Hello,

We are an industrial fire-protection company. We staff fire crews at refineries and tank farms, and we build our own field equipment. We need a radio-controlled tracked robot with a water cannon, so that nobody stands near a burning tank. We plan 30 a year.

The cannon takes two of our standard hoses, on fixed Storz 75-B couplings to DIN 14308. It must deliver 1,200 L/min at 8 bar and throw 40 m, and its pipework must stand 16 bar. The operator changes remotely from jet to fog, and aims 90 degrees to each side and from level to 60 degrees up. The aim must hold without power, and a person must be able to change it by hand.

The robot travels in a box trailer. With the cannon level and straight ahead it may be 1.6 m long, 1.1 m wide and 1.6 m high over everything, and weigh 300 kg. Its top must carry 1,000 N, cannon included. The operator's camera should sit above 1.2 m and survive a 200 N snag.

It should drive at 1 m/s or more, climb 30 degrees, and have 120 mm clear under the body between the tracks. It must stay put on that slope when the power is cut, and anyone behind it must be able to stop it. A mission lasts three hours, outdoors and in its own spray. The battery must come out without lifting off the cannon.

Our workshop does sheet metal, welding and general machining. It has no foundry, and its gear cutter makes only straight-faced wheels. Two fitters assemble everything. We want to build each robot for about 25,000 euros.

Regards,
Head of Field Equipment

# The design

**What the jet and the slope ask**

1,200 L/min is 20 kg/s, and 8 bar drives water at √(2 × 800,000 / 1,000) = 40 m/s. The recoil is therefore 20 × 40 = 800 N. It can point backwards or sideways, and the robot must neither tip nor slide.

At the 300 kg limit, a 30 degree slope takes 1,470 N, and rolling resistance at a tenth of the load on the ground adds 255 N. That is about 860 N a track.

**Keeping the water out of the hull**

A riser through the hull would give a short pipe, but any leak would reach the 48 V equipment. I put the cannon on its own base instead, on a platform 50 mm above a closed deck. The hoses join the fixed part of the pipe, so they don't turn with the aim.

The nozzle could sit on the crown of the pipe, 928 mm up. I let the pipe cross to the right and fall forward, so that the tilt axis lies at 704 mm. Fired sideways, the recoil then tips with 800 × 0.704 = 563 N m, against 742 N m from the crown. An estimated 242 kg resists with 2,374 N × 0.39 m = 926 N m about the middle of a track. The crown position would leave a margin of only 1.2; the low one leaves 1.6. Holding the robot still needs a friction of 800 / 2,374 = 0.34. With the jet aimed up a 30 degree slope that becomes (800 + 1,187) / 2,056 = 0.97, so the robot would slide. A slope sensor must shut a motor valve ahead of the cannon, at an angle still to be found by tests of grip and tipping. The valve pushes the hose couplings back over the stop button, which must move clear of them. A closing time that spares the pipework a water hammer, and a support for the longer inlet, have to be worked out too.

**Tracks and drive**

The bought rubber tracks are 200 mm wide and 780 mm apart, with 780 mm on the ground. Pressure at 300 kg is 2,943 / (2 × 200 × 780) = 0.0094 MPa.

The nine-tooth sprocket sits high at the front, where the track meets obstacles. Its pitch radius is 86 mm, so the slope asks 860 × 0.086 = 74 N m a side. Each gear motor gives 110 N m, and 220 N m briefly. At 790 degrees/s the robot does 1.19 m/s.

In-line motors don't fit. Motor, brake and encoder are 237 mm long, and two across need 474 mm where the hull has 434 mm. Right-angle 25:1 reducers let the motors lie lengthwise in front, which leaves the rear to the battery. A spring brake of 12 N m at the motor, a rating not in the model yet, holds 300 N m at the sprocket; the slope asks 63.

At 220 N m a track pulls 220 / 0.086 = 2.56 kN, 84 mm outside the outer bearing. The 30 mm C45 shaft sees 81 MPa in bending there. That 6006 bearing carries 5.2 kN, against a static rating of about 8.3. A separate housing holds the bearings, so the reducer passes only torque.

Front drive has a price: the pull runs round the rear wheel, where the track's two runs lie 43 degrees apart, as 2 × 2.56 × cos 21.5° = 4.8 kN at 92 mm outside the frame plate. Alone, the 12 mm plate would have to take 440 N m of bending. The axle therefore runs on through a sleeve to an ear of the hull's side, 79 mm further in. Plate and ear then carry forces in their own planes, 10.3 and 5.6 kN. Alone, the axle's 20 mm shank would see 5.6 kN × 73 mm / 785 mm³ = 520 MPa, too much for C45; the nut's preload, which makes the sleeve share the bending, has to be worked out.

The road wheels hang in pairs on swing arms, with one coil spring between each pair and about 16 mm of wheel travel.

**A hull from flat sheet**

Floor and sides are 3 mm S235, laser-cut, folded and welded. They weigh about 24 kg. Aluminium would save about 16 kg, which the mass limit doesn't need and the price does not favour. The deck and platform are aluminium plate, cut flat.

Tapped frames round the front, rear and top openings take the covers. Closed-cell foam of 2.5 mm is squeezed to 1.6 mm, and washers in its holes take the screws' load. Two channel rails stand over the deck's supported edges. Between them, with the load spread along its middle line, the 6 mm platform sees 1,000 × 408 / 4 over a section modulus of 3,528 mm³, or 29 MPa.

The camera's mast is 25 × 2.5 mm square tube. A 200 N snag at the camera's top acts 880 mm above its socket and gives 123 MPa.

**One swivel, used twice**

Pan and tilt share one swivel design, so the fitters learn one assembly. A stainless spindle with a 58 mm bore turns in a milled aluminium housing. Sixty housings a year don't justify outside castings and patterns. At 16 bar the water pushes the spindle out with 1.6 × π/4 × 69² = 6.0 kN, which a crossed roller bearing takes.

Spur gearing would need a brake on each axis to hold the aim. A one-start worm at 50:1 has a lead angle of 4.6 degrees and locks itself. Its bronze wheel is bought, because the workshop can't cut the hollow face that wraps the worm.

- **Pan:** 0.255 N m × 14 × 0.8 × 50 × 0.42 = 60 N m. I estimate a need of 58 with recoil and a 30 degree side slope.
- **Tilt:** 0.159 × 34 × 0.75 × 50 × 0.42 = 85 N m. The recoil passes through this axis. An estimated 17 kg of barrel and water, 0.4 m out, asks 67.

Each worm's far end has a knob and a 10 mm hexagon. Tilting by hand takes 67 / (50 × 0.42) = 3.2 N m plus the drag of the dead motor, so the spanner will be used.

**Nozzle**

A baffle stands in the nozzle's mouth and leaves a conical slit 2.8 mm wide. Its narrowest area is 2π × 34 × 2.83 = 604 mm², which passes 20 L/s at 40 m/s with a discharge factor of 0.83. A sleeve slides 25 mm forward to gather a jet, and back to let a toothed ring break the sheet into fog.

The 445 N actuator pushes 84 mm off the axis. Two guide bands 87 mm apart keep the sleeve from jamming up to a friction of 87 / (2 × 84) = 0.5. Shank, body, sleeve, toothed ring and baffle are turned aluminium, black anodised.

**Power and cables**

The 48 V, 90 Ah battery holds 4.32 kWh, or 4.8 hours at a mission mean of 900 W. Aged to 80% and with a tenth kept back, it lasts 4.8 × 0.8 × 0.9 = 3.5 hours. On the same terms 60 Ah would last 2.3 hours, and 80 Ah 3.1, too close while the 900 W are an estimate.

The battery lies on two runners level with the rear opening. Terminals on its lid would be reached only through a gap 41 mm high, and they stay live, so a spanner could short them. Its leads therefore end in two shrouded plugs at its rear face, one for the robot and one for charging.

One cable rises through deck and platform to the cannon, with a free loop for the pan; no slip ring is needed. The stop button sits on the deck's tail. It drops the contactor and the cannon's supply, and the brakes close.

**Assembly and service**

1. Weld and coat the hull.
2. Fit drive housings and motors, then the inner frames with idlers and rear wheels, the sprockets, the bogies and the outer frames, and last the tracks, with the idlers out while they go on, and the guards.
3. Slide in battery and electronics tray; close panels and deck.
4. Fit the rails and mast.
5. Build the cannon on its platform and bolt both down together.

To change the battery, a fitter takes off the rear panel, pulls the battery's two plugs, undoes two screws and draws it out by its grip. It weighs 36 kg, so two people lift it. For a track change, the idler is let down 28 mm and taken out past the guide horns.

**Check against the brief**

- **Size:** met. About 1,450 mm long with the nozzle level, 988 mm wide, 1,403 mm high over the camera, where 1,600, 1,100 and 1,600 are allowed.
- **Mass, 300 kg:** 242 kg is an estimate; to be weighed.
- **Hoses, flow and pressure:** the couplings fit. The slit is sized for 1,200 L/min with 8 bar at the nozzle; the pressure lost before it has to be worked out; flow and 16 bar are to be tested.
- **Throw of 40 m, jet to fog:** to be tested.
- **Aim:** met in range, with 100 degrees to each side and from 10 below level to 70 above. Further round, the loop would meet the inlet pipe.
- **Holding and hand aim:** the worms hold a steady load. Holding under the jet's vibration, and the effort by hand, are to be tested. Pan has almost no spare torque on a 30 degree side slope, so it needs a stronger gear motor.
- **Top load of 1,000 N:** met for a load spread along the platform, at 29 MPa where 5052-H32 yields at about 190; with the recoil on top, to be tested.
- **Camera:** height met, on a mast 1,350 mm high. A snag from front or rear is met, at 123 of S235's 235 MPa; one from the side is to be tested on the hull's 3 mm wall.
- **Speed and slope:** met by torque without hoses in tow, 1.19 m/s and 74 of 110 N m. The spare 36 N m a side pull 2 × 36 / 0.086 = 837 N; the hoses' drag has to be worked out. Grip and balance are to be tested.
- **Ground clearance of 120 mm:** missed locally. The floor has 145 mm, but the ears and sleeves of the two rear axles come down to 82 mm beside the tracks. The rear axles must rise by 120 − 82 = 38 mm, on wheels larger by as much in radius; the track's length then has to be worked out, and the axles' nuts kept from blocking the rear panel.
- **Holding on the slope:** missed with the jet aimed up the slope, until the water valve is in. Without the jet the brakes hold, with 300 N m where 63 are needed; grip is to be tested.
- **Stop button:** met as drawn; its reach is to be checked again in its new place.
- **Three hours:** 3.5 on paper, with an aged battery and a tenth kept back; to be tested. Three hours hold up to a mean of 4,320 × 0.8 × 0.9 / 3 = 1,037 W, so the mean of 900 W must be measured.
- **Spray:** sealing to be tested.
- **Battery removal:** the battery passes out to the rear under the cannon, once the two plugs at its rear face are pulled. Freeing them by hand is to be tested. The isolator's leads and the camera's cable need slack or plugs, so that the rear panel can be laid aside.
- **Burning tanks:** not shown. No explosion protection is specified, so please tell me which zones the robot enters. Heat from the fire and in the closed hull has to be worked out.
- **Radio control:** receiver and antenna are drawn; a transmitter and a stop on lost signal are still missing.
- **Two fitters:** open until the weight of cannon and platform, which they lift in step 5, is worked out.
- **Price:** not costed. Flat steel, one swivel design, bought tracks and no castings to our own patterns serve it.

Two further points stay open. The nozzle can't open to flush itself, so the water must be strained at the pump; can yours do that? Both tracks at full current, with the converter, draw 168 A, which the 125 A fuse passes only for a short time. The controllers must cut back before it blows, after a time to be read from its curve.

These changes are not in the model that follows. The water valve, with the stop button moved, the stronger pan motor, the brakes' rating, the panel's leads and the radio's missing parts must be in before it is released, and the higher axles before it meets your brief.

design.py (build123d, millimetres) builds the pieces and their assembly, and ends with product, the parts list, where each made piece names the folder of its shop programs. Its other words: bodies: what moves as one, the first standing still; joins: how the copies of a body hold; joints: a tree, each at 0 in the pose drawn; stops: copies that meet at the end of a range; couples: gears, screws, belts and cables; rolls: how it runs on the floor; springs: their two ends; cables: drawn only; order: each copy with the way it comes from, and how far; show: about six seconds of the product at work; along: threaded on before the wire is fixed; carries: the load of its use; yearly: how many are made in a year; spec: the ratings, loads, sizes and flows of such a product; drives: what moves each axis; tools: tool points with their payload. Part 1 of 4:

FILE: design.py
"""Tracked firefighting robot with an electric pan-tilt water monitor.

x runs to the robot's left, y to the rear, z up. Sizes are in millimetres and degrees.
"""
import math
from functools import cache

from build123d import *


SIDES = (-1, 1)  # right, left
LEAD_IN = 0.5
PITCH = {3: 0.5, 4: 0.7, 5: 0.8, 6: 1.0, 8: 1.25, 10: 1.5, 12: 1.75, 20: 2.5}  # ISO metric coarse
CORE = {3: 2.5, 4: 3.3, 5: 4.2, 6: 5.0, 8: 6.8, 10: 8.5, 12: 10.2}  # tap drills
CLEAR = {3: 3.4, 4: 4.5, 5: 5.5, 6: 6.6, 8: 9.0, 10: 11.0, 12: 13.5, 20: 21.0}  # ISO 273 medium, but fine for M20
SMALL_TAP = {4: 9, 5: 12}  # depth of blind threads
KEY_W, KEY_H, KEY_SUNK = 8, 7, 4  # DIN 6885 A
KEY_ROOM = 3.3  # depth of the hub's keyway


def sind(angle):
    return math.sin(math.radians(angle))


def cosd(angle):
    return math.cos(math.radians(angle))


def ring_of(radius, count, start=0):
    return [(radius * cosd(start + k * 360 / count), radius * sind(start + k * 360 / count)) for k in range(count)]


def row_of(middle, step, count):
    return [middle + (k - (count - 1) / 2) * step for k in range(count)]


def grid_of(xs, ys):
    return [(x, y) for x in xs for y in ys]


# ---- Hull: outlines in the side view are (y, z) ----
HULL_W = 440
HULL_FRONT, HULL_REAR = -500, 440
FLOOR_Z, DECK_Z = 145, 475
WALL, PANEL_T, FRAME_T, DECK_FRAME_T = 3, 2, 5, 8
GASKET_T, GASKET_GAP = 2.5, 1.6  # closed-cell EPDM foam; 1.5 N a mm of edge squeeze it by a third
GASKET_STOPS = {5: (12, 6.4), 6: (12, 6.4), 8: (16, 8.4)}  # by screw: the ISO 7089 washer that lies in the gasket's hole and takes its load
GASKET_GIVE = (GASKET_T - GASKET_GAP) / 2  # on each face
GASKET_HOLE = {size: washer[0] - 0.5 for size, washer in GASKET_STOPS.items()}  # grips its washer
INSIDE = HULL_W / 2 - WALL
TUB_TOP = DECK_Z - WALL - GASKET_GAP
TUB_FRONT, TUB_REAR = HULL_FRONT + PANEL_T + GASKET_GAP, HULL_REAR - PANEL_T - GASKET_GAP
KNEE, CHIN = (HULL_FRONT, 251), (-455, 176)  # the receding facet of the front panel
KEEL = (-375, FLOOR_Z)
FLOOR_LINE = [(TUB_FRONT + 1, KNEE[1] - 1), (CHIN[0] + 3, CHIN[1] + 1), KEEL, (TUB_REAR, FLOOR_Z)]
FRONT_LINE = [(HULL_FRONT, TUB_TOP), KNEE, CHIN]
PANEL_HALF = INSIDE - 0.5
BORDER = 28  # of the three tapped frames
FRAME_TOP = TUB_TOP - DECK_FRAME_T
FRONT_SILL, REAR_SILL = KNEE[1] + 0.55, FLOOR_Z + WALL
SCREW_X = 204  # the rows of screws along the hull's edges
PANEL_TOP_ROW = [(x, 457) for x in row_of(0, 122, 4)]
FRONT_SCREWS = PANEL_TOP_ROW + grid_of((-SCREW_X, SCREW_X), row_of(358, 92, 3))
REAR_SCREWS = PANEL_TOP_ROW + grid_of((-SCREW_X, SCREW_X), row_of(308, 94, 4)) + [(x, 162) for x, z in PANEL_TOP_ROW]
DECK_SCREWS = grid_of(row_of(0, 2 * SCREW_X / 3, 4), (HULL_FRONT + 15,)) + grid_of(row_of(0, 116, 4), (HULL_REAR - 15,))
TOW_AT, TOW_R, TOW_ROD = (-495, 198), 24, 6
CROSS_Y, CROSS_TOP, CROSS_ANGLE = (-350, -72), 337, (30, 30, 5)
BEARER_AT, BEARER_ANGLE, BEARER_L = (143, 205), (30, 30, 5), 440  # the battery slides on them, just above the rear sill
BEARER_TOP = FLOOR_Z + WALL + BEARER_ANGLE[1]
RIB_Y, RIB_BAR = 155, (30, 10)  # backs the upper rear frame spacer
STOP_AT = (0, 385)  # on the deck, where it is pressed from above between the two hoses
ISOLATOR_AT, SOCKET_AT = (60, 405), (-70, 405)  # on the rear panel
CAMERA_GLAND_AT, VENT_AT = (-168, 380), (160, 330)
PANEL_HOLE = 22.3
ANTENNA_AT, ANTENNA_H = (-174, 316), 360  # 82 beside the right hose's axis, where its coupling holds it straight
DECK_GLAND_AT = (95, 10)
GROMMET = (22, 28, 34, 2.5)  # bore, hole, flange, its thickness: the monitor's plug passes it
GLAND_D, GLAND_HOLE, GLAND_BORE, GLAND_FLATS, GLAND_NUT_H = 16, 16.3, 10, 19, 3  # M16 x 1.5 to EN 62444

# ---- Rails, platform, mast ----
RAIL_Y, RAIL_L, RAIL_H, RAIL_W = 10, 820, 50, 32
RAIL_WEB = HULL_W / 2 - RAIL_W
RAIL_BOLTS_Y = row_of(RAIL_Y, 369, 3)
RAIL_SCREWS_Y = [y for y in row_of(RAIL_Y, 123, 7) if y not in RAIL_BOLTS_Y]
RAIL_SLOT, RAIL_SLOT_AT = (64, 9), 355
KEY_HOLE = 7  # lets a hexagon key through the rail's upper flange
PLATFORM_W, PLATFORM_L, PLATFORM_T = 430, 588, 6
PLATFORM_Z = DECK_Z + RAIL_H + PLATFORM_T
PLATFORM_BOLTS_Y = row_of(RAIL_Y, 135, 5)
MAST_Y, MAST_TUBE, MAST_FOOT_Z = 418, (25, 2.5), 418
MAST_TOP = 1350
SOCKET_TUBE, SOCKET_L = (30, 2), 105
MAST_X = -(HULL_W + SOCKET_TUBE[0]) / 2
MAST_BOLTS_Z = (488, 510)
MAST_CAP = (60, 40)
CAMERA_SCREWS = [(-22, 0), (22, 0)]

# ---- Track units: u is measured outward from the middle of a track ----
TRACK_X, TRACK_W, TRACK_PITCH, TRACK_ROWS = 390, 200, 60, 41
CARCASS, LUG_H, LUG_L = 12, 16, 26
LUG_BLOCKS = [(-87, 26, 3), (-54, 24, -3), (-21, 22, 3), (21, 22, 3), (54, 24, -3), (87, 26, 3)]  # u, width, stagger
WINDOW = (26, 24)
HORN_U, HORN_W, HORN_H = 22, 16, 16
SPROCKET_AT, SPROCKET_TEETH, SPROCKET_T = (-412, 234), 9, 12
DRUM_R, TOOTH_TIP_R, TOOTH_W = 80, 93, (22, 13)
WHEEL_R, REAR_WHEEL_R, TYRE_T = 65, 80, 10
WHEEL_HALF, RIM_U, HUB_R, DISH, WHEEL_BORE = 76, 42, 29, 16, 41
WHEEL_BEARING = (25, 47, 12)  # 6005-2RS
BEARING_U = WHEEL_HALF - DISH
CLIP_U = BEARING_U + 0.2  # end float, so that the bearings are not jammed
TREAD = CARCASS + LUG_H
REAR_WHEEL_AT = (465, TREAD + REAR_WHEEL_R)
IDLER_AT = (212, 364)
BOGIE_Y, WHEEL_SPREAD, WHEEL_Z = (-220, 160), 95, TREAD + WHEEL_R
PIVOT_SPREAD, PIVOT_Z = 28, 180
ARM_T, ARM_U, ARM_SWING, ARM_STOP = 6, 79, 12, 42
ARM_WHEEL = (WHEEL_SPREAD - PIVOT_SPREAD, WHEEL_Z - PIVOT_Z)
SEAT_A, SEAT_UP, SEAT_H, SEAT_T, SEAT_SUNK = 21, 62, 50, 10, 5  # sunk by one wire
SPRING_D, SPRING_WIRE, SPRING_COILS, SPRING_FREE = 40, 5, 10, 130  # 14.8 N/mm
SPRING_L = 2 * (PIVOT_SPREAD + SEAT_A + SEAT_SUNK)
BUSH = (16, 18, 6, 24, 1)  # bore, outside, length, flange, its thickness
PIN_L, PIN_PLAY, PIN_TAP = 173, 0.05, 18
FRAME_U, INNER_T, OUTER_T, GUARD_T, GUARD_GAP = PIN_L / 2, 12, 6, 3, 5
FRAME_X = TRACK_X - FRAME_U - INNER_T
PIVOTS = [(y + way * PIVOT_SPREAD, PIVOT_Z) for y in BOGIE_Y for way in SIDES]
ARM_STOPS = [(y + way * (PIVOT_SPREAD + ARM_STOP), PIVOT_Z) for y in BOGIE_Y for way in SIDES]
PINS = PIVOTS + [(68, 243)]  # the last is only a distance piece
TIES = [(-135, 316), (-30, 226)]  # hang the outer frame on the inner
PIN_HOLE, STOP_HOLE = 8.2, 10.2  # close fits, which place pivots and stops
STOP_HEAD, STOP_SLOT = 16.2, 18.5  # the stop screw's head, and the arm's slot that runs over it
PIN_TOMMY, TIE_TOMMY = 5, 8  # cross holes for the bar that holds them while their first screw is tightened
SPACERS, SPACER_D, SPACER_TAP = [(-30, 180), (-45, 322), (130, 335), (285, 285), (300, 190)], 40, 26
TENSION_TRAVEL = (-28, 16)  # let down, the idler passes the guide horns
TENSION_LUG, TENSION_LUG_Z, TENSION_BOLTS, TENSION_TAP, JACK_L = (34, 40, 15), 280, (-13, 13), 11, 90
AXLE_WASHER, AXLE_NECK, AXLE_PLAY = (50, 24), (28, 20), 0.4  # the neck has two flats
REAR_EAR = [(340, 185, 30), (*REAR_WHEEL_AT, 26), (415, 250, 15)]  # of the hull's side, the rear axle's second support
OUTER_FRAME = [(-335, 205), (-335, 250), (-305, 288), (-255, 312), (-135, 343), (-95, 330), (-90, 250), (-38, 250),
               (35, 273), (182, 263), (212, 200), (212, 152), (-190, 152), (-205, 120), (-239, 120), (-275, 165)]
GUARD = [(-120, 285), (-52, 255), (-35, 198), (113, 179), (173, 125), (147, 84), (-315, 90), (-460, 180), (-440, 230), (-415, 300), (-299, 300)]
GUARD_NOSE, GUARD_SLOT = ((-415, 230), 70), ((-180, 205), (-326, 192))
GUARD_SPACER = (14, 6.4)
GUARD_SCREWS = [(-318, 228), (-222, 134), (60, 168)]

# ---- Track drives ----
DRIVE_BEARING, DRIVE_SEAL = (30, 55, 13), (35, 55, 8)  # 6006-2RS; lip seal DIN 3760
DRIVE_L, DRIVE_NOSE, DRIVE_SPIGOT = FRAME_X - HULL_W / 2, 31, 7
DRIVE_FLANGE, DRIVE_BODY_D, DRIVE_PILOT_D, DRIVE_NOSE_D = (124, 12), 92, 70, 66
DRIVE_BOLTS, NOSE_BOLTS = ring_of(54, 4, 45), ring_of(40, 4)
DRIVE_BEARINGS_Z = (-2, DRIVE_L + 8)
SHAFT_TAIL, SHAFT_TAIL_D, SHAFT_TAP = -85, 25, 22
SPROCKET_Z, DRUM_HUB = TRACK_X - HULL_W / 2, 46
SHAFT_KEYS = [(-35, 50, SHAFT_TAIL_D), (SPROCKET_Z, 70, DRIVE_BEARING[0])]  # middle, length, shaft
DRUM_BOLTS, DRUM_TAP, NOSE_TAP = ring_of(28, 4, 45), 22, 16
END_WASHER = (40, 6)
TAIL_SEAT = SHAFT_TAIL - 0.5 - END_WASHER[1]
GEARBOX_D, GEARBOX_W, MOTOR_SQUARE = 110, 112, 106

# ---- Electrics ----
BATTERY, BATTERY_FOOT = (300, 420, 215), 22
BATTERY_Y, BATTERY_GRIP = 175, (130, 45, 10)  # the grip's width, reach and bar
BATTERY_SCREWS_X, BATTERY_SCREWS_Y = (-162, 162), row_of(BEARER_AT[1], 390, 2)  # the foot slides under the front two, and the rear two hold it
TRAY, TRAY_T, TRAY_Y = (340, 350), 6, -230
TRAY_Z = CROSS_TOP + TRAY_T
TRAY_SCREWS_X = (-45, 45)
CONTROLLER, CONTROLLER_AT = (90, 140, 45), [(-118, -305), (118, -305)]
CONVERTER, CONVERTER_AT = (74, 80, 32), (-118, -140)
CONTACTOR, CONTACTOR_AT = (52, 60, 62), (0, -352)
FUSE_HOLDER, FUSE_AT = (30, 70, 28), (0, -240)
SMALL_FUSE, SMALL_FUSE_AT = (20, 60, 22), (-28, -240)
RECEIVER, RECEIVER_AT = (44, 66, 20), (-8, -132)
RELAY, RELAY_AT = (28, 44, 26), (32, -236)
RESISTOR, RESISTOR_AT = (20, 50, 16), (60, -250)
UNIT_EAR = 7  # from a unit's case to its screws
BOARD, BOARD_T, BOARD_AT, STANDOFF_H = (120, 80), 1.6, (104, -150), 8
BOARD_HOLES = grid_of((-55, 55), (-35, 35))
DRIVE_PLUGS = {"supply": (34, 30), "monitor": (44, 14), "coil": (46, 0), "precharge": (50, -16), "stop": (34, -30), "radio": (-22, -30), "right": (0, -30),
               "left": (16, -30)}
MONITOR_PLUGS = {"supply": (30, 32), "pan": (24, 14), "tilt": (24, -2), "sleeve": (22, -18), "switches": (24, -32)}

# ---- Monitor: pipework ----
PIPE_D, PIPE_WALL, ELBOW_R = 88.9, 3, 76  # DN80 tube and short-radius butt-weld elbows
PAN_Y, CROWN_Z, INLET_Z = -165, 928, 612
TOP_TUBE, FALL_TUBE, FALL_ANGLE, INLET_TUBE = 88, 107, 30, 150
ELEVATION, TILT_RANGE, PAN_RANGE = 29, (-10, 70), 100  # further round, the loop meets the inlet tube
HOSE_THREAD, HOSE_PITCH = 75.18, 2.309  # G2 1/2 to ISO 228
NIPPLE_L, NIPPLE_NECK, NIPPLE_BORE = 49, 24, 64
HOSE_GASKET, GASKET_SQUEEZED = (77, 64, 3), 2.6
GAUGE_X, GAUGE_BOSS, GAUGE_THREAD, GAUGE_PITCH = -124, (20, 18), 13.16, 1.337  # G1/4
FOOT_T, LEG, TOE = 8, (135, 30, 15), (20, 26)
FOOT_Z = PLATFORM_Z + LEG[2]
FOOT_BOLTS = [(-62, -148), (62, -148), (-54, 145), (54, 145)]
LEG_ANGLES = (90, 8, -90, -90)
TOES = [(-20, -232), (20, -232)]
SPINE_T, SPINE_NOSE = 8, -232
BRANCH_ANGLE, BRANCH_L, BRANCH_AT = 25, 120, 52
HEAD_BORE, HEAD_NUT, HEAD_COLLAR = 60, (96, 37), (86, 5)  # the collecting head's inlets, swivel nut and the collar that it pulls on
STORZ_D, STORZ_L = 126, 55  # Storz 75-B to DIN 14308, lugs 89 apart

# ---- Monitor: the swivel of pan and tilt; z runs from the loop toward the spindle's flange ----
SWIVEL_D, SWIVEL_L, SWIVEL_FLAT = 132, 76, 63
FLANGE_T, FLANGE_NECK, FLANGE_BOLTS = 8, 6, ring_of(61, 10, 18)
CHAMBER_D, CHAMBER_L, WATER_D = 112, 57, 58
SWIVEL_BEARING, SWIVEL_BEARING_Z = (70, 90, 10), 18  # 61814-2RS
# At 16 bar the water pushes with 6.0 kN; with 4.3 kN across from the recoil, the crossed rollers bear 6.9 of their static 27.7 kN.
ROLLER_BEARING = (70, 100, 13)
SEAL_D, SEAL_L, SEAL_RING, SEAL_GAP = 69, 9, (64, 3), 0.15
SHOULDER_D, DUST_RING, DUST_GAP, DUST_Z = 78, (75, 2), 0.2, 73  # the seal against spray
WEEP_D, WEEP_Z = 4, 13.5  # drains the room between water seal and bearing
SPINDLE_FLANGE, SPINDLE_GAP, SPINDLE_BOLTS = (126, 12), 1, ring_of(55, 8, 22.5)
SPINDLE_END = SWIVEL_L + SPINDLE_GAP + SPINDLE_FLANGE[1]
RING_D, RING_T, RING_CUT_R, RING_CUT = 168, 8, 63, 58
LIMIT_R, LIMIT_HOLES = 77, range(65, 296, 10)
RING_TURN, SPINDLE_TEETH = (0, -45), (0, -2)  # pan, tilt: the ring on its spindle, and the spindle by teeth of its wheel
LIMIT_BOLTS = ((65, 295), (185, 295))  # pan, tilt: they reach the switches a degree beyond the range
SWIVEL_STACK = FLANGE_NECK + FLANGE_T + SPINDLE_END + RING_T
# The worm is cut to suit a stock throated wheel; their flanks bear 250 MPa at 85 N m, and 290 at 110.
MODULE, WHEEL_TEETH, WORM_D, WHEEL_FACE, BACKLASH = 2, 50, 25, 20, 0.15
WHEEL_HOLLOW = 1.5  # of the wheel's rim, from its edges to its middle
LEAD_ANGLE = math.degrees(math.atan(MODULE / WORM_D))  # under 5 degrees: it locks itself
WORM_LEAD = math.pi * MODULE
WHEEL_PITCH_D = MODULE * WHEEL_TEETH
WORM_X, WORM_Z = (WHEEL_PITCH_D + WORM_D) / 2, 43
WORM_BEARING, WORM_BEARINGS_Z = (15, 32, 9), (-56.9, 47.9)  # 7002, angular contact, face to face
WORM_THREAD_L, WORM_SHANK_D, WORM_SLOT = 40, 18.6, (8, 6)
WORM_HEXAGON, WORM_STUB_L, KNOB_H = 10, 34, 24  # the hexagon stands out of the knob, for a socket spanner
WORM_SEAL, WORM_CAP_T, WORM_PILOT = (15, 26, 7), 6, 3  # lip seal DIN 3760
WORM_JOURNAL, WORM_TAP, WHEEL_PLAY = WORM_BEARING[0] + 0.01, 13, 0.1
BOSS_HALF, BOSS_W, BOSS_BOLTS = 60, 52, grid_of((-20, 20), (-20, 20))
GREASE_AT = (WORM_X + 8, 30)
GEARHEAD_T, MOTOR_OFFSET, MOTOR_L = 22, 62, 135
MOTOR_PLUG, SWITCH_PLUG = (12, 9, 15, 38), (8, 6, 10, 28)  # thread, its depth, diameter, length: M12 and M8 to IEC 61076-2
SWITCH_ANGLE, SWITCH_BRACKET_W, SWITCH_BRACKET_Z = (30, 30, 3), 60, 46
SWITCHES, SWITCH_FACE, SWITCH_L = [(-78, -14), (-78, 14)], SPINDLE_END - 6, 56
BRACKET_SCREWS, BRACKET_SCREW_Z = (-4, 4), 67

# ---- Nozzle: s runs along the jet from the tilt axis ----
SHANK_S, COLLAR_S, MOUTH_S = ELBOW_R + NIPPLE_NECK, 368, 525  # the shank is screwed home against the nipple's shoulder
SHANK_D, NOZZLE_BORE, COLLAR_T = 104, 70, 12
BODY_D, BODY_THREAD, BODY_SPIGOT, BODY_ENTRY = 96, 90, 86, 30
BODY_S = COLLAR_S - BODY_ENTRY
BODY_RINGS = [((82, 2.5), BODY_S + 6), ((91, 3), MOUTH_S - 12)]  # O-rings and their places
BAND, BANDS_S, BAND_PROUD = (10, 1.5), (416, 503), 0.25  # the sleeve rides on two PTFE bands, and would jam only at a friction of 0.5
STEM_D = 16
SPIDER_D, SPIDER_T, SPIDER_HOLES, SPIDER_HOLE_D = 75, 20, ring_of(23.5, 6), 20
STEM_L, BAFFLE_D, BAFFLE_GAP, BAFFLE_FACE = 180, 84, 4, 570  # the slit between the cones, 2.8 wide and 600 mm2, passes 1,200 L/min at 8 bar
SLEEVE_S, SLEEVE_D, SLEEVE_FLAT, SLEEVE_STROKE, SLEEVE_PLAY = COLLAR_S + 16, 120, 57, 25, 0.12
CROWN_THREAD, CROWN_D, CROWN_S, CROWN_TOP = 112, 160, MOUTH_S - 18, MOUTH_S + 25
FOG_TEETH, FOG_SLOT, FOG_TOOTH_H, FOG_TOOTH_R = 40, 5, 12, 63
GUIDE_S, GUIDE_SLOT = SLEEVE_S + 52, (6.2, 4)
ACTUATOR_TURN, ACTUATOR_R, ACTUATOR_L = -70, 84, 76
LUG_ANGLE, LUG_W, LUG_S = (40, 30, 5), 30, 490
LUG_SCREWS, LUG_SCREW_S = (-8, 8), LUG_S - 19
ACTUATOR_SCREWS = [(ACTUATOR_R, -11), (ACTUATOR_R, 11)]

# ---- Handle and control box: outlines in the front view are (x, z) ----
GUSSET_T, GUSSET_X, GUSSET_Z = 6, 47, (872, 948)
HANDLE_T, HANDLE_EDGE, HANDLE_TOP, HANDLE_END = 20, 4, 1034, -88
HANDLE_BOLTS = [(37, 920), (35, 938)]
HANDLE_RIBS = row_of(-15, 24, 5)
HANDLE_BAR, HANDLE_POST_X, HANDLE_HOOK = 22, 44, (18, 12)  # open underneath, for a gloved hand
BOX, BOX_DEPTH, LID_DEPTH, BOX_WALL, BOX_CORNER = (184, 110), 50, 26, 3, 20
BOX_AT, BOX_Y, BOX_LEAN = (64, 944), -3, 3
BOX_SCREWS = grid_of((-76, 76), (-41, 41))
BOX_BOLTS = [(x, GUSSET_T / 2 + HANDLE_T / 2 - BOX_Y) for x in (-66, 16)]
BOX_GASKET_T = 2  # solid rubber, squeezed by a fifth
BOX_BOSS_H, BOX_POST, BOX_PAD = 14, 8, (106, 24, 7)  # the pad stiffens the back along its two bolts
BOX_GLANDS = [(-16, 37), (0, 20), (16, 37)]  # in the bottom wall; the last takes the supply's socket
SOCKET_FLANGE, SUPPLY_PLUG = (20, 4), (8.5, 20, 55)  # M12 to IEC 61076-2: the plug's thread, diameter and length
BOX_VENT = (-18, -26)


# ---- Sketches and features that many pieces share ----
BASE = (Align.CENTER, Align.CENTER, Align.MIN)


def place(origin, z=(0, 0, 1), x=None):
    """A frame at origin with its z and x along the given ways."""
    return Plane(origin, x_dir=x or ((1, 0, 0) if abs(Vector(z).normalized().X) < 0.9 else (0, 1, 0)), z_dir=z).location


def half_section(*corners):
    """The sketch of a turned piece from corners (r, z); a third number chamfers that corner."""
    points = []
    for before, corner, after in zip(corners[-1:] + corners[:-1], corners, corners[1:] + corners[:1]):
        here = Vector(corner[:2])
        cuts = [here + (Vector(other[:2]) - here).normalized() * corner[2] for other in (before, after)] if len(corner) > 2 else [here]
        points += [(p.X, p.Y) for p in cuts]
    with BuildSketch(Plane.XZ) as sketch:
        Polygon(*points, align=None)
    return sketch.sketch


def outline(corners, radius=0):
    """A polygon with rounded corners."""
    area = sum(a[0] * b[1] - a[1] * b[0] for a, b in zip(corners, corners[1:] + corners[:1]))
    with BuildSketch() as sketch:
        Polygon(*(corners if area > 0 else corners[::-1]), align=None)
        if radius:
            fillet(sketch.vertices(), radius)
    return sketch.sketch


def tangents(circles):
    """For circles (x, y, r) in anticlockwise order: the outward direction of the tangent from each to the next."""
    pairs = zip(circles, circles[1:] + circles[:1])
    return [math.degrees(math.atan2(b[1] - a[1], b[0] - a[0]) - math.acos((a[2] - b[2]) / math.dist(a[:2], b[:2]))) for a, b in pairs]


def wrapped(circles, grow=0):
    """The outline of a band that is wrapped round circles."""
    ways = tangents(circles)

    def on(k, angle):
        x, y, r = circles[k % len(circles)]
        return x + (r + grow) * cosd(angle), y + (r + grow) * sind(angle)

    with BuildSketch() as sketch:
        with BuildLine():
            for k, way in enumerate(ways):
                ThreePointArc(on(k, ways[k - 1]), on(k, ways[k - 1] + (way - ways[k - 1]) % 360 / 2), on(k, way))
                Line(on(k, way), on(k + 1, way))
        make_face()
    return sketch.sketch


def folded(line, thickness):
    """The section of a bent sheet whose outside follows line and turns left; the inside radius is one thickness."""
    points = [Vector(p) for p in line]
    lefts = [(b - a).normalized().rotate(Axis.Z, 90) for a, b in zip(points, points[1:])]
    inner = [p + (a + b) * (thickness / (1 + a.dot(b))) for p, a, b in zip(points, lefts[:1] + lefts, lefts + lefts[-1:])]
    with BuildSketch() as sketch:
        with BuildLine():
            FilletPolyline(*points, radius=2 * thickness)
            FilletPolyline(*inner, radius=thickness)
            Line(points[0], inner[0])
            Line(points[-1], inner[-1])
        make_face()
    return sketch.sketch


def holes(points, d):
    """Round holes in the sketch that is being drawn."""
    with Locations(*points):
        Circle(d / 2, mode=Mode.SUBTRACT)


def bores(mouths, d, depth):
    """Holes in the piece that is being built; each runs down the z of its mouth."""
    with Locations(*mouths):
        Cylinder(d / 2, depth, align=(Align.CENTER, Align.CENTER, Align.MAX), mode=Mode.SUBTRACT)


def drill_depth(size, depth):
    return depth + 2.5 * PITCH[size]


def tapped(mouths, size, depth):
    """Blind tapped holes, with the tap drill's run-out and point."""
    r, floor = CORE[size] / 2, -drill_depth(size, depth)
    hole = Solid.revolve(half_section((0, 0), (size / 2, 0), (size / 2, -depth), (r, -depth), (r, floor), (0, floor - 0.6 * r)).face(), 360, Axis.Z)
    with Locations(*mouths):
        add(hole, mode=Mode.SUBTRACT)


def on_top(points, z):
    return [Pos(x, y, z) for x, y in points]


def along(*heights):
    return [Pos(0, 0, z) for z in heights]


def underneath(points, z):
    return [place((x, y, z), (0, 0, -1)) for x, y in points]


def hub_keyway(bore, length):
    with Locations((0, 0, -length)):
        Box(bore / 2 + KEY_ROOM, KEY_W, 3 * length, align=(Align.MIN, Align.CENTER, Align.MIN), mode=Mode.SUBTRACT)


def key_seat(z, shaft):
    """The floor of a shaft's keyway, on +x."""
    return Plane((shaft / 2 - KEY_SUNK, 0, z), x_dir=(0, 0, 1), z_dir=(1, 0, 0))


def key_outline(plane, length):
    with BuildSketch(plane) as sketch:
        SlotOverall(length, KEY_W)
    return sketch.sketch


def angle_section(w, h, wall):
    return outline([(0, 0), (w, 0), (w, wall), (wall, wall), (wall, h), (0, h)])


def make_ring(outside, bore, length):
    with BuildPart() as ring:
        with BuildSketch():
            Circle(outside / 2)
            Circle(bore / 2, mode=Mode.SUBTRACT)
        extrude(amount=length)
    return ring.part


# ---- Hull ----
def make_hull_side():
    with BuildPart() as side:
        with BuildSketch():
            add(outline([(HULL_FRONT, TUB_TOP), (HULL_FRONT, TOW_AT[1] - 20), KEEL, (HULL_REAR, FLOOR_Z), (HULL_REAR, TUB_TOP)]))
            with Locations(TOW_AT):
                Circle(TOW_R + TOW_ROD / 2)
            add(wrapped(REAR_EAR))
            holes([TOW_AT], 2 * TOW_R - TOW_ROD - 2)
            holes([REAR_WHEEL_AT], CLEAR[20])
            holes([SPROCKET_AT], DRIVE_PILOT_D + 0.4)
            holes([(SPROCKET_AT[0] + a, SPROCKET_AT[1] + b) for a, b in DRIVE_BOLTS], CLEAR[8])
            holes(SPACERS, CLEAR[12])
        extrude(amount=WALL)
    return side.part


RIB_L = FRAME_TOP - REAR_SILL


def make_side_rib():
    with BuildPart() as rib:
        Box(*RIB_BAR, RIB_L, align=BASE)
    return rib.part


def make_floor():
    with BuildPart() as floor:
        extrude(folded(FLOOR_LINE, WALL), amount=INSIDE, both=True)
    return floor.part


DECK_HOLES = {6: DECK_SCREWS + grid_of((-SCREW_X, SCREW_X), RAIL_SCREWS_Y), 8: grid_of((-SCREW_X, SCREW_X), RAIL_BOLTS_Y)}


def make_border(low, high, thickness, hole_sets, half=INSIDE, rise=0):
    """A frame or gasket round an opening of the hull; hole_sets maps a diameter to its places."""
    with BuildPart() as border:
        with BuildSketch():
            with Locations((0, (low + high + rise) / 2)):
                Rectangle(2 * half, high + rise - low)
            with Locations((0, (low + high) / 2)):
                RectangleRounded(2 * (INSIDE - BORDER), high - low - 2 * BORDER, 12, mode=Mode.SUBTRACT)
            for d, points in hole_sets.items():
                holes(points, d)
        extrude(amount=thickness)
    return border.part


def make_deck_frame():
    return make_border(TUB_FRONT, TUB_REAR, DECK_FRAME_T, DECK_HOLES)


def make_front_frame():
    return make_border(FRONT_SILL, FRAME_TOP, FRAME_T, {5: FRONT_SCREWS})


def make_rear_frame():
    return make_border(REAR_SILL, FRAME_TOP, FRAME_T, {5: REAR_SCREWS})


def make_deck_gasket():
    return make_border(TUB_FRONT, TUB_REAR, GASKET_T, {GASKET_HOLE[size]: at for size, at in DECK_HOLES.items()}, HULL_W / 2)


def make_front_gasket():
    return make_border(FRONT_SILL + 3, FRAME_TOP, GASKET_T, {GASKET_HOLE[5]: FRONT_SCREWS}, PANEL_HALF, DECK_FRAME_T)


def make_rear_gasket():
    return make_border(REAR_SILL, FRAME_TOP, GASKET_T, {GASKET_HOLE[5]: REAR_SCREWS}, PANEL_HALF, DECK_FRAME_T)


def make_front_panel():
    with BuildPart() as panel:
        extrude(folded(FRONT_LINE, PANEL_T), amount=PANEL_HALF, both=True)
        bores([place((HULL_FRONT, z, x), (-1, 0, 0)) for x, z in FRONT_SCREWS], CLEAR[5], PANEL_T)
    return panel.part


def make_rear_panel():
    with BuildPart() as panel:
        with BuildSketch():
            with Locations((0, (FLOOR_Z + TUB_TOP) / 2)):
                RectangleRounded(2 * PANEL_HALF, TUB_TOP - FLOOR_Z, 2)
            holes(REAR_SCREWS, CLEAR[5])
            holes([ISOLATOR_AT, SOCKET_AT], PANEL_HOLE)
            holes([CAMERA_GLAND_AT, VENT_AT], GLAND_HOLE)
        extrude(amount=PANEL_T)
    return panel.part


def make_deck():
    with BuildPart() as deck:
        with BuildSketch():
            with Locations((0, (HULL_FRONT + HULL_REAR) / 2)):
                RectangleRounded(HULL_W, HULL_REAR - HULL_FRONT, 2)
            for size, points in DECK_HOLES.items():
                holes(points, CLEAR[size])
            holes([ANTENNA_AT, DECK_GLAND_AT], GLAND_HOLE)
            holes([STOP_AT], PANEL_HOLE)
        extrude(amount=WALL)
    return deck.part


CROSS_HOLES = [place((CROSS_ANGLE[0] / 2, 0, x), (0, -1, 0)) for x in TRAY_SCREWS_X]


def make_cross_member():
    with BuildPart() as member:
        extrude(angle_section(*CROSS_ANGLE), amount=INSIDE, both=True)
        bores(CROSS_HOLES, 5, CROSS_ANGLE[2])
    return member.part


BEARER_HOLES = [place((BATTERY_SCREWS_X[1] - BEARER_AT[0], 0, y - BEARER_AT[1]), (0, -1, 0)) for y in BATTERY_SCREWS_Y]


def make_battery_bearer():
    with BuildPart() as bearer:
        extrude(angle_section(*BEARER_ANGLE), amount=BEARER_L / 2, both=True)
        bores(BEARER_HOLES, 6, BEARER_ANGLE[2])
    return bearer.part


def make_tow_ring():
    with BuildPart() as ring:
        Torus(TOW_R, TOW_ROD / 2)
    return ring.part


RAIL_LINE = [(RAIL_W, RAIL_H), (0, RAIL_H), (0, 0), (RAIL_W, 0)]


def make_rail():
    across = SCREW_X - RAIL_WEB
    with BuildPart() as rail:
        extrude(folded(RAIL_LINE, WALL), amount=RAIL_L / 2, both=True)
        for ys, size in ((RAIL_BOLTS_Y, 8), (RAIL_SCREWS_Y, 6)):
            bores([place((across, 0, y - RAIL_Y), (0, -1, 0)) for y in ys], CLEAR[size], WALL)
        for ys, d in ((PLATFORM_BOLTS_Y, CLEAR[8]), (RAIL_SCREWS_Y, KEY_HOLE)):
            bores([place((across, RAIL_H, y - RAIL_Y), (0, 1, 0)) for y in ys], d, WALL)
        with BuildSketch(Plane((across, RAIL_H, 0), x_dir=(0, 0, 1), z_dir=(0, -1, 0))):
            with Locations((-RAIL_SLOT_AT, 0), (RAIL_SLOT_AT, 0)):
                SlotOverall(*RAIL_SLOT)
        extrude(amount=WALL, mode=Mode.SUBTRACT)
    return rail.part


def make_platform():
    with BuildPart() as platform:
        with BuildSketch():
            with Locations((0, RAIL_Y)):
                RectangleRounded(PLATFORM_W, PLATFORM_L, 3)
            holes(grid_of((-SCREW_X, SCREW_X), PLATFORM_BOLTS_Y), CLEAR[8])
            holes(FOOT_BOLTS, CLEAR[10])
            holes([DECK_GLAND_AT], GROMMET[1])
        extrude(amount=PLATFORM_T)
    return platform.part


def mast_holes(tube):
    return [place((tube[0] / 2, 0, z - MAST_FOOT_Z), (1, 0, 0)) for z in MAST_BOLTS_Z]


def make_square_tube(tube, length):
    width, wall = tube
    with BuildPart() as mast:
        with BuildSketch():
            RectangleRounded(width, width, wall + 1)
            RectangleRounded(width - 2 * wall, width - 2 * wall, 1, mode=Mode.SUBTRACT)
        extrude(amount=length)
        bores(mast_holes(tube), CLEAR[6], width)
    return mast.part


def make_mast():
    return make_square_tube(MAST_TUBE, MAST_TOP - MAST_FOOT_Z)


def make_mast_socket():
    return make_square_tube(SOCKET_TUBE, SOCKET_L)


def make_mast_cap():
    with BuildPart() as cap:
        with BuildSketch():
            RectangleRounded(*MAST_CAP, 6)
            holes([(0, 0)], 10)
            holes(CAMERA_SCREWS, CLEAR[4])
        extrude(amount=WALL)
    return cap.part


def unit_screws(size, at=(0, 0)):
    return [(at[0], at[1] + way * (size[1] / 2 + UNIT_EAR)) for way in SIDES]


TRAY_UNITS = [(CONTROLLER, CONTROLLER_AT[0]), (CONTROLLER, CONTROLLER_AT[1]), (CONVERTER, CONVERTER_AT),
              (CONTACTOR, CONTACTOR_AT), (FUSE_HOLDER, FUSE_AT), (SMALL_FUSE, SMALL_FUSE_AT), (RECEIVER, RECEIVER_AT), (RELAY, RELAY_AT),
              (RESISTOR, RESISTOR_AT)]
UNIT_SCREWS = [point for size, at in TRAY_UNITS for point in unit_screws(size, at)]
TRAY_POSTS = [(BOARD_AT[0] + x, BOARD_AT[1] + y) for x, y in BOARD_HOLES]
TRAY_SCREWS = grid_of(TRAY_SCREWS_X, CROSS_Y)


def make_tray():
    with BuildPart() as tray:
        with BuildSketch():
            with Locations((0, TRAY_Y)):
                RectangleRounded(*TRAY, 8)
            holes(TRAY_SCREWS, CLEAR[5])
            holes(UNIT_SCREWS, 4)
            holes(TRAY_POSTS, 3)
        extrude(amount=TRAY_T)
    return tray.part


def make_board():
    with BuildPart() as board:
        with BuildSketch():
            Rectangle(*BOARD)
            holes(BOARD_HOLES, 3.2)
        extrude(amount=BOARD_T)
    return board.part


def make_drive_board():
    return make_board()


def make_monitor_board():
    return make_board()


# ---- Track units ----
TRACK_WHEELS = [(*SPROCKET_AT, DRUM_R), (BOGIE_Y[0] - WHEEL_SPREAD, WHEEL_Z, WHEEL_R), (*REAR_WHEEL_AT, REAR_WHEEL_R), (*IDLER_AT, WHEEL_R)]


def track_frames(phase):
    """Frames on the track's pitch line, one a pitch, with z outward; phase 0 lies on the sprocket's teeth."""
    ways, spans = tangents(TRACK_WHEELS), []
    for k, (y, z, r) in enumerate(TRACK_WHEELS):
        after = TRACK_WHEELS[(k + 1) % len(TRACK_WHEELS)]
        r += CARCASS / 2
        spans.append((y, z, r, ways[k - 1], r * math.radians((ways[k] - ways[k - 1]) % 360), True))
        spans.append((y, z, r, ways[k], math.sqrt(math.dist((y, z), after[:2]) ** 2 - (r - CARCASS / 2 - after[2]) ** 2), False))
    length = sum(span[4] for span in spans)
    first = spans[0][2] * math.radians((90 + 2 * 360 / SPROCKET_TEETH - ways[-1]) % 360)
    frames = []
    for row in range(TRACK_ROWS):
        s = (first + (row + phase) * length / TRACK_ROWS) % length
        for y, z, r, way, run, curved in spans:
            if s <= run:
                way, s = (way + math.degrees(s / r), 0) if curved else (way, s)
                frames.append(place((y + r * cosd(way) - s * sind(way), z + r * sind(way) + s * cosd(way), 0), (cosd(way), sind(way), 0), (0, 0, 1)))
                break
            s -= run
    return frames


def make_track_row():
    """One cross bar, moulded round a drive rod, with its tread blocks and two guide horns."""
    face = CARCASS / 2
    with BuildPart() as row:
        Box(TRACK_W, LUG_L - 6, face + 5, align=BASE)
        for u, width, stagger in LUG_BLOCKS:
            with BuildSketch(Plane.YZ.offset(u - width / 2)):
                Polygon(*[(stagger + a, b) for a, b in ((-LUG_L / 2, 1), (LUG_L / 2, 1), (LUG_L / 2 - 2, face + LUG_H - 4), (LUG_L / 2 - 6, face + LUG_H),
                                                       (6 - LUG_L / 2, face + LUG_H), (2 - LUG_L / 2, face + LUG_H - 4))], align=None)
            extrude(amount=width)
        for u in (-HORN_U, HORN_U):
            with BuildSketch(Plane.YZ.offset(u - HORN_W / 2)):
                Polygon((-5, -face - HORN_H), (5, -face - HORN_H), (9, 0), (-9, 0), align=None)
            extrude(amount=HORN_W)
    return row.part


def make_track():
    row = make_track_row()
    with BuildPart() as track:
        with BuildSketch():
            add(wrapped(TRACK_WHEELS, CARCASS))
            add(wrapped(TRACK_WHEELS), mode=Mode.SUBTRACT)
        extrude(amount=TRACK_W / 2, both=True)
        with Locations(*track_frames(0)):
            Box(WINDOW[1], WINDOW[0], 2 * CARCASS, mode=Mode.SUBTRACT)
        with Locations(*track_frames(0.5)):
            add(row)
    return track.part


def axle_slot(travel):
    d, flats = (size + AXLE_PLAY for size in AXLE_NECK)
    with BuildSketch() as slot:
        SlotOverall(travel + d, d, rotation=90) if travel else Circle(d / 2)
        Rectangle(flats, travel + 2 * d, mode=Mode.INTERSECT)
    return slot.sketch


LUG_BOLTS = [(IDLER_AT[0] + y, TENSION_LUG_Z + TENSION_LUG[2] / 2) for y in TENSION_BOLTS]
FRAME_HOLES = {CLEAR[6]: LUG_BOLTS, CLEAR[8]: [(SPROCKET_AT[0] + a, SPROCKET_AT[1] + b) for a, b in NOSE_BOLTS], PIN_HOLE: PINS, STOP_HOLE: ARM_STOPS,
               CLEAR[12]: SPACERS + TIES}


def make_inner_frame():
    nose, crest, (low, high) = (*SPROCKET_AT, 70), (*IDLER_AT, 40), TENSION_TRAVEL
    with BuildPart() as frame:
        with BuildSketch():
            add(wrapped([nose, (ARM_STOPS[0][0], PIVOT_Z, 24), (300, PIVOT_Z, 24), crest]))
            add(wrapped([(250, 190, 30), (*REAR_WHEEL_AT, 36), (IDLER_AT[0], IDLER_AT[1] - 6, 38)]))
            add(wrapped([(-305, 228, 22), (-100, 228, 22), (-100, 255, 22), (-305, 262, 22)]), mode=Mode.SUBTRACT)
            add(wrapped([(24, 222, 14), (34, 310, 20)]), mode=Mode.SUBTRACT)
            add(wrapped([(120, 226, 20), (215, 226, 20), (120, 270, 20)]), mode=Mode.SUBTRACT)
            holes([SPROCKET_AT], DRIVE_NOSE_D + 0.4)
            for d, points in FRAME_HOLES.items():
                holes(points, d)
            for at, travel in ((REAR_WHEEL_AT, 0), ((IDLER_AT[0], IDLER_AT[1] + (low + high) / 2), high - low)):
                with Locations(at):
                    add(axle_slot(travel), mode=Mode.SUBTRACT)
        extrude(amount=INNER_T)
    return frame.part


def make_outer_frame():
    with BuildPart() as frame:
        with BuildSketch():
            add(outline(OUTER_FRAME, 8))
            add(wrapped([(-275, 225, 18), (-135, 225, 18), (-140, 258, 18), (-275, 260, 18)]), mode=Mode.SUBTRACT)
            holes(PINS, CLEAR[8])
            holes(TIES, CLEAR[12])
            holes(GUARD_SCREWS, 6)
        extrude(amount=OUTER_T)
    return frame.part


def make_guard():
    (y0, z0), (y1, z1) = GUARD_SLOT
    with BuildPart() as guard:
        with BuildSketch():
            add(outline(GUARD, 4))
            with Locations(GUARD_NOSE[0]):
                Circle(GUARD_NOSE[1] + 1)
            SlotCenterPoint(((y0 + y1) / 2, (z0 + z1) / 2), (y0, z0), 7, mode=Mode.SUBTRACT)
            holes(GUARD_SCREWS, CLEAR[6])
        extrude(amount=GUARD_T)
    return guard.part


def make_guard_spacer():
    return make_ring(*GUARD_SPACER, GUARD_GAP)


def tommy_mouth(d, length):
    return place((d / 2, 0, length / 2), (1, 0, 0))


def make_tapped_bar(d, length, size, depth, tommy=0):
    """A round bar from z = 0 with a tapped hole in each end, and perhaps a cross hole in the middle."""
    with BuildPart() as bar:
        revolve(half_section((0, 0), (d / 2, 0, LEAD_IN), (d / 2, length, LEAD_IN), (0, length)), Axis.Z)
        tapped([place((0, 0, 0), (0, 0, -1)), Pos(0, 0, length)], size, depth)
        if tommy:
            bores([tommy_mouth(d, length)], tommy, d)
    return bar.part


def make_frame_spacer():
    return make_tapped_bar(SPACER_D, DRIVE_L, 12, SPACER_TAP)


def make_frame_tie():
    return make_tapped_bar(SPACER_D, PIN_L, 12, SPACER_TAP, TIE_TOMMY)


def make_pivot_pin():
    return make_tapped_bar(BUSH[0] - PIN_PLAY, PIN_L, 8, PIN_TAP, PIN_TOMMY)


def make_arm_plate():
    short = math.degrees((STOP_SLOT - STOP_HEAD) / 2 / ARM_STOP)  # the screw's head meets the slot's ends, and never its sides
    with BuildPart() as arm:
        with BuildSketch():
            add(wrapped([(0, 0, 20), (*ARM_WHEEL, 17), (ARM_STOP + 2, 0, 18), (SEAT_A + SEAT_T / 2, SEAT_UP + SEAT_H / 2 - 4, 10)]))
            holes([(0, 0)], BUSH[1])
            holes([ARM_WHEEL], 10.4)
            SlotArc(Edge.make_circle(ARM_STOP, start_angle=short - ARM_SWING, end_angle=-short), STOP_SLOT, mode=Mode.SUBTRACT)
        extrude(amount=ARM_T)
    return arm.part


SEAT_RECESS_D = SPRING_D + 2


def make_spring_seat():
    with BuildPart() as seat:
        Box(2 * ARM_U, SEAT_H, SEAT_T, align=BASE)
        bores([Pos(0, 0, SEAT_T)], SEAT_RECESS_D, SEAT_SUNK)
    return seat.part


def make_bogie_spring():
    return make_ring(SPRING_D, SPRING_D - 2 * SPRING_WIRE, SPRING_L)


def make_wheel(radius):
    """Two dished rims on one hub; the track's guide horns run between them."""
    rim, seat, floor = radius - TYRE_T, WHEEL_BEARING[1] / 2 - 0.01, BEARING_U - WHEEL_BEARING[2]
    half = [(HUB_R, RIM_U), (rim, RIM_U), (rim, WHEEL_HALF, 1), (rim - 6, WHEEL_HALF), (rim - 12, BEARING_U), (seat, BEARING_U, LEAD_IN), (seat, floor),
            (WHEEL_BORE / 2, floor)]
    with BuildPart() as wheel:
        revolve(half_section(*half, *[(c[0], -c[1], *c[2:]) for c in half[::-1]]), Axis.Z)
    return wheel.part


def make_road_wheel():
    return make_wheel(WHEEL_R)


def make_rear_wheel():
    return make_wheel(REAR_WHEEL_R)


TYRE_W = WHEEL_HALF - RIM_U - 1


def make_tyre(radius):
    with BuildPart() as tyre:
        revolve(half_section((radius - TYRE_T, 0), (radius, 0, 2), (radius, TYRE_W, 2), (radius - TYRE_T, TYRE_W)), Axis.Z)
    return tyre.part


def make_road_tyre():
    return make_tyre(WHEEL_R)


def make_rear_tyre():
    return make_tyre(REAR_WHEEL_R)


# DIN 471: groove, its width; the ring's thickness, breadth, lugs, plier holes and gap
CIRCLIPS = {25: (23.9, 1.3, 1.2, 3, 4.4, 2, 4.2), 30: (28.6, 1.6, 1.5, 3.5, 5, 2, 4.2), 70: (67, 2.65, 2.5, 6.6, 8.1, 3, 8.7)}


def circlip_groove(shaft, z, way):
    """Corners of the groove that starts at z and runs the given way along the shaft."""
    d, width = CIRCLIPS[shaft][:2]
    return [(shaft / 2, z), (d / 2, z), (d / 2, z + way * width), (shaft / 2, z + way * width)]


def make_wheel_axle():
    r = WHEEL_BEARING[0] / 2
    with BuildPart() as axle:
        revolve(half_section((0, -ARM_U), (r + 3, -ARM_U, LEAD_IN), (r + 3, -BEARING_U), (r, -BEARING_U), *circlip_groove(25, CLIP_U, 1), (r, ARM_U, 1),
                             (0, ARM_U)), Axis.Z)
        tapped([place((0, 0, -ARM_U), (0, 0, -1)), Pos(0, 0, ARM_U)], 10, PIN_TAP)
    return axle.part


IDLER_NUT_U, REAR_NUT_U = -FRAME_U - INNER_T - AXLE_WASHER[1], INSIDE - TRACK_X
NECK_U = 1 - FRAME_U - INNER_T


def axle_thread(nut_u):
    return nut_u - 28, nut_u + 4


def make_stub_axle(nut_u):
    r, (tip, end), neck, thread = WHEEL_BEARING[0] / 2, axle_thread(nut_u), AXLE_NECK[0] / 2, AXLE_NECK[1] / 2
    with BuildPart() as axle:
        revolve(half_section((0, tip), (thread, tip, 1.5), (thread, end), (thread - 1.8, end), (thread - 1.8, end + 5), (thread, end + 5), (thread, NECK_U),
                             (neck, NECK_U, LEAD_IN), (neck, -FRAME_U), (22, -FRAME_U, LEAD_IN), (22, -BEARING_U - 10), (r + 3, -BEARING_U - 3),
                             (r + 3, -BEARING_U), (r, -BEARING_U), *circlip_groove(25, CLIP_U, 1), (r, WHEEL_HALF, 1), (0, WHEEL_HALF)), Axis.Z)
        with Locations(*[(0, way * (thread + neck / 2), NECK_U) for way in SIDES]):
            Box(2 * neck, neck, -FRAME_U - NECK_U, align=BASE, mode=Mode.SUBTRACT)
    return axle.part


def make_idler_axle():
    return make_stub_axle(IDLER_NUT_U)


def make_rear_axle():
    """Runs on through a sleeve to the hull's ear: at 220 N m the track's pull is 10.3 kN in the frame's plane and 5.6 in the ear's, and bends neither."""
    return make_stub_axle(REAR_NUT_U)


def make_axle_washer():
    return make_ring(AXLE_WASHER[0], AXLE_NECK[1] + 0.5, AXLE_WASHER[1])


def make_axle_sleeve():
    return make_ring(AXLE_WASHER[0], AXLE_NECK[1] + 0.5, DRIVE_L)


TENSION_MOUTHS = [place((TENSION_LUG[0] / 2, y, TENSION_LUG[2] / 2), (1, 0, 0)) for y in TENSION_BOLTS]


def make_tension_lug():
    with BuildPart() as lug:
        Box(*TENSION_LUG, align=BASE)
        bores([Pos(0, 0, TENSION_LUG[2])], 10, TENSION_LUG[2])
        tapped(TENSION_MOUTHS, 6, TENSION_TAP)
    return lug.part


def make_drive_housing():
    seat, (inner, outer), width = DRIVE_BEARING[1] / 2, DRIVE_BEARINGS_Z, DRIVE_BEARING[2]
    flange, body, tip = DRIVE_FLANGE[0] / 2, DRIVE_BODY_D / 2, DRIVE_L + DRIVE_NOSE
    with BuildPart() as housing:
        revolve(half_section((seat, -DRIVE_SPIGOT, LEAD_IN), (DRIVE_PILOT_D / 2, -DRIVE_SPIGOT, LEAD_IN), (DRIVE_PILOT_D / 2, 0), (flange, 0, LEAD_IN),
                             (flange, DRIVE_FLANGE[1], LEAD_IN), (body, DRIVE_FLANGE[1]), (body, DRIVE_L, LEAD_IN), (DRIVE_NOSE_D / 2, DRIVE_L),
                             (DRIVE_NOSE_D / 2, tip, 1), (seat, tip, LEAD_IN), (seat, outer), (seat - 3, outer), (seat - 3, inner + width),
                             (seat, inner + width)), Axis.Z)
        bores(on_top(DRIVE_BOLTS, DRIVE_FLANGE[1]), CLEAR[8], DRIVE_FLANGE[1])
        tapped(on_top(NOSE_BOLTS, DRIVE_L), 8, NOSE_TAP)
    return housing.part


SHAFT_END = SPROCKET_Z + DRUM_HUB - 0.5


def make_drive_shaft():
    r, tail, collar = DRIVE_BEARING[0] / 2, SHAFT_TAIL_D / 2 - 0.01, DRIVE_SEAL[0] / 2
    start, stop = DRIVE_BEARINGS_Z[1] + DRIVE_BEARING[2], SPROCKET_Z - DRUM_HUB
    with BuildPart() as shaft:
        revolve(half_section((0, SHAFT_TAIL), (tail, SHAFT_TAIL, 1), (tail, -DRIVE_SPIGOT), (r, -DRIVE_SPIGOT, LEAD_IN),
                             *circlip_groove(30, DRIVE_BEARINGS_Z[0], -1)[::-1], (r, DRIVE_BEARINGS_Z[1] - 1), (r + 0.005, DRIVE_BEARINGS_Z[1]),
                             (r + 0.005, start), (collar, start), (collar, stop, 1), (r - 0.01, stop), (r - 0.01, SHAFT_END, 1), (0, SHAFT_END)), Axis.Z)
        for z, length, d in SHAFT_KEYS:
            extrude(key_outline(key_seat(z, d), length), amount=KEY_H, mode=Mode.SUBTRACT)
        tapped([Pos(0, 0, SHAFT_TAIL) * Rot(180, 0, 0), Pos(0, 0, SHAFT_END)], 10, SHAFT_TAP)
    return shaft.part


def sprocket_outline():
    tooth = outline([(DRUM_R - 6, -TOOTH_W[0] / 2 - 1), (DRUM_R + 5, 1 - TOOTH_W[0] / 2), (TOOTH_TIP_R, -TOOTH_W[1] / 2),
                     (TOOTH_TIP_R, TOOTH_W[1] / 2), (DRUM_R + 5, TOOTH_W[0] / 2 - 1), (DRUM_R - 6, TOOTH_W[0] / 2 + 1)], 3)
    with BuildSketch() as sketch:
        Circle(DRUM_R)
        with PolarLocations(0, SPROCKET_TEETH):
            add(tooth)
        holes([(0, 0)], DRIVE_BEARING[0])
        holes(DRUM_BOLTS, CLEAR[8])
        holes(ring_of(55, SPROCKET_TEETH), 24)
    return sketch.sketch


def make_sprocket():
    with BuildPart() as sprocket:
        extrude(sprocket_outline(), amount=SPROCKET_T)
        hub_keyway(DRIVE_BEARING[0], SPROCKET_T)
    return sprocket.part


DRUM_WEB = (RIM_U - 6, DRUM_HUB)


def make_sprocket_drum():
    """Two of these clamp the sprocket; each takes two screws and is tapped for the other's two."""
    bore, back = DRIVE_BEARING[0] / 2, SPROCKET_T / 2
    with BuildPart() as drum:
        revolve(half_section((bore, back, LEAD_IN), (38, back, LEAD_IN), (38, DRUM_WEB[0]), (DRUM_R, DRUM_WEB[0], 2), (DRUM_R, WHEEL_HALF, 2),
                             (DRUM_R - 7, WHEEL_HALF, 1), (DRUM_R - 9, DRUM_HUB), (bore, DRUM_HUB, LEAD_IN)), Axis.Z)
        hub_keyway(DRIVE_BEARING[0], DRUM_HUB)
        bores(on_top(DRUM_BOLTS[0::2], DRUM_HUB), CLEAR[8], DRUM_HUB)
        tapped(underneath(DRUM_BOLTS[1::2], back), 8, DRUM_TAP)
    return drum.part


def make_end_washer():
    return make_ring(END_WASHER[0], CLEAR[10], END_WASHER[1])


# ---- Monitor: pipework ----
PIPE_R = PIPE_D / 2

RING_Z = CROWN_Z - ELBOW_R - SWIVEL_STACK  # underside of the pan's limit ring
RISER_TUBE = RING_Z - INLET_Z - ELBOW_R
INLET_END = PAN_Y + ELBOW_R + INLET_TUBE
GAUGE_MOUTH = place((PIPE_R, 0, -GAUGE_X - ELBOW_R), (1, 0, 0))


def make_tube(length):
    return make_ring(PIPE_D, PIPE_D - 2 * PIPE_WALL, length)


def make_top_tube():
    with BuildPart() as tube:
        add(make_tube(TOP_TUBE))
        bores([GAUGE_MOUTH], GAUGE_BOSS[0], 10)
    return tube.part


def make_fall_tube():
    return make_tube(FALL_TUBE)


def make_riser_tube():
    return make_tube(RISER_TUBE)


def make_inlet_tube():
    return make_tube(INLET_TUBE)


def make_gauge_boss():
    return make_ring(GAUGE_BOSS[0], GAUGE_THREAD, GAUGE_BOSS[1])


def make_nipple():
    r, relief = HOSE_THREAD / 2, HOSE_THREAD / 2 - 1.8
    with BuildPart() as nipple:
        revolve(half_section((PIPE_R - PIPE_WALL, 0), (PIPE_R, 0), (PIPE_R, NIPPLE_NECK, 1), (relief, NIPPLE_NECK), (relief, NIPPLE_NECK + 5),
                             (r, NIPPLE_NECK + 5), (r, NIPPLE_L, 1.5), (NIPPLE_BORE / 2, NIPPLE_L), (NIPPLE_BORE / 2, NIPPLE_NECK - 4)), Axis.Z)
    return nipple.part


def make_hose_gasket():
    return make_ring(*HOSE_GASKET)


def make_foot_plate():
    (front, y0), (rear, y1), (toe, tip) = FOOT_BOLTS[1], FOOT_BOLTS[3], TOES[1]
    tip -= TOE[1] / 2
    half = [(9, tip + 22), (9, tip), (toe + 12, tip), (toe + 14, tip + 38), (front + 20, y0 - 26), (front + 20, y0 + 20), (20, y0 + 52),
            (20, y1 - 48), (rear + 18, y1 - 20), (rear + 18, y1 + 18)]
    with BuildPart() as foot:
        with BuildSketch():
            add(outline(half + [(-x, y) for x, y in half[::-1]], 5))
            holes(FOOT_BOLTS, CLEAR[10])
        extrude(amount=FOOT_T)
    return foot.part


def make_toe():
    with BuildPart() as toe:
        Box(TOE[0], TOE[1] - 2, LEG[2], align=BASE)
    return toe.part


def make_spine():
    """The rib that carries the inlet elbow and tube on the foot plate."""
    centre, low = (PAN_Y + ELBOW_R, INLET_Z + ELBOW_R), FOOT_Z + FOOT_T
    with BuildPart() as spine:
        with BuildSketch():
            add(outline([(SPINE_NOSE + 14, low), (INLET_END - 12, low), (INLET_END - 12, INLET_Z - PIPE_R), (centre[0], INLET_Z - PIPE_R),
                         (centre[0], centre[1] - 30), (SPINE_NOSE + 18, centre[1] - 30)]))
            holes([centre], 2 * (ELBOW_R + PIPE_R))
        extrude(amount=SPINE_T)
    return spine.part


def make_leg():
    with BuildPart() as leg:
        with BuildSketch():
            with Locations(((LEG[0] - LEG[1] / 2) / 2, 0)):
                RectangleRounded(LEG[0] + LEG[1] / 2, LEG[1], 8)
            holes([(0, 0)], CLEAR[10])
        extrude(amount=LEG[2])
    return leg.part


CROWN_BEND = (-ELBOW_R, CROWN_Z - ELBOW_R)  # centre of the elbow above the pan swivel


def make_gusset():
    low, high = GUSSET_Z
    with BuildPart() as gusset:
        with BuildSketch():
            add(outline([(GUSSET_X + 4, low), (GUSSET_X, high), (22, high), (12, low)], 3))
            holes([CROWN_BEND], 2 * (ELBOW_R + PIPE_R))
            holes(HANDLE_BOLTS, CLEAR[6])
        extrude(amount=GUSSET_T)
    return gusset.part


def on_box(up):
    """A point of the control box's back in the front view, up from its middle."""
    return BOX_AT[0] + up * sind(BOX_LEAN), BOX_AT[1] + up * cosd(BOX_LEAN)


HANDLE_BOX_HOLES = [place((*on_box(-x), HANDLE_T / 2), (cosd(BOX_LEAN), -sind(BOX_LEAN), 0)) for x, y in BOX_BOLTS]
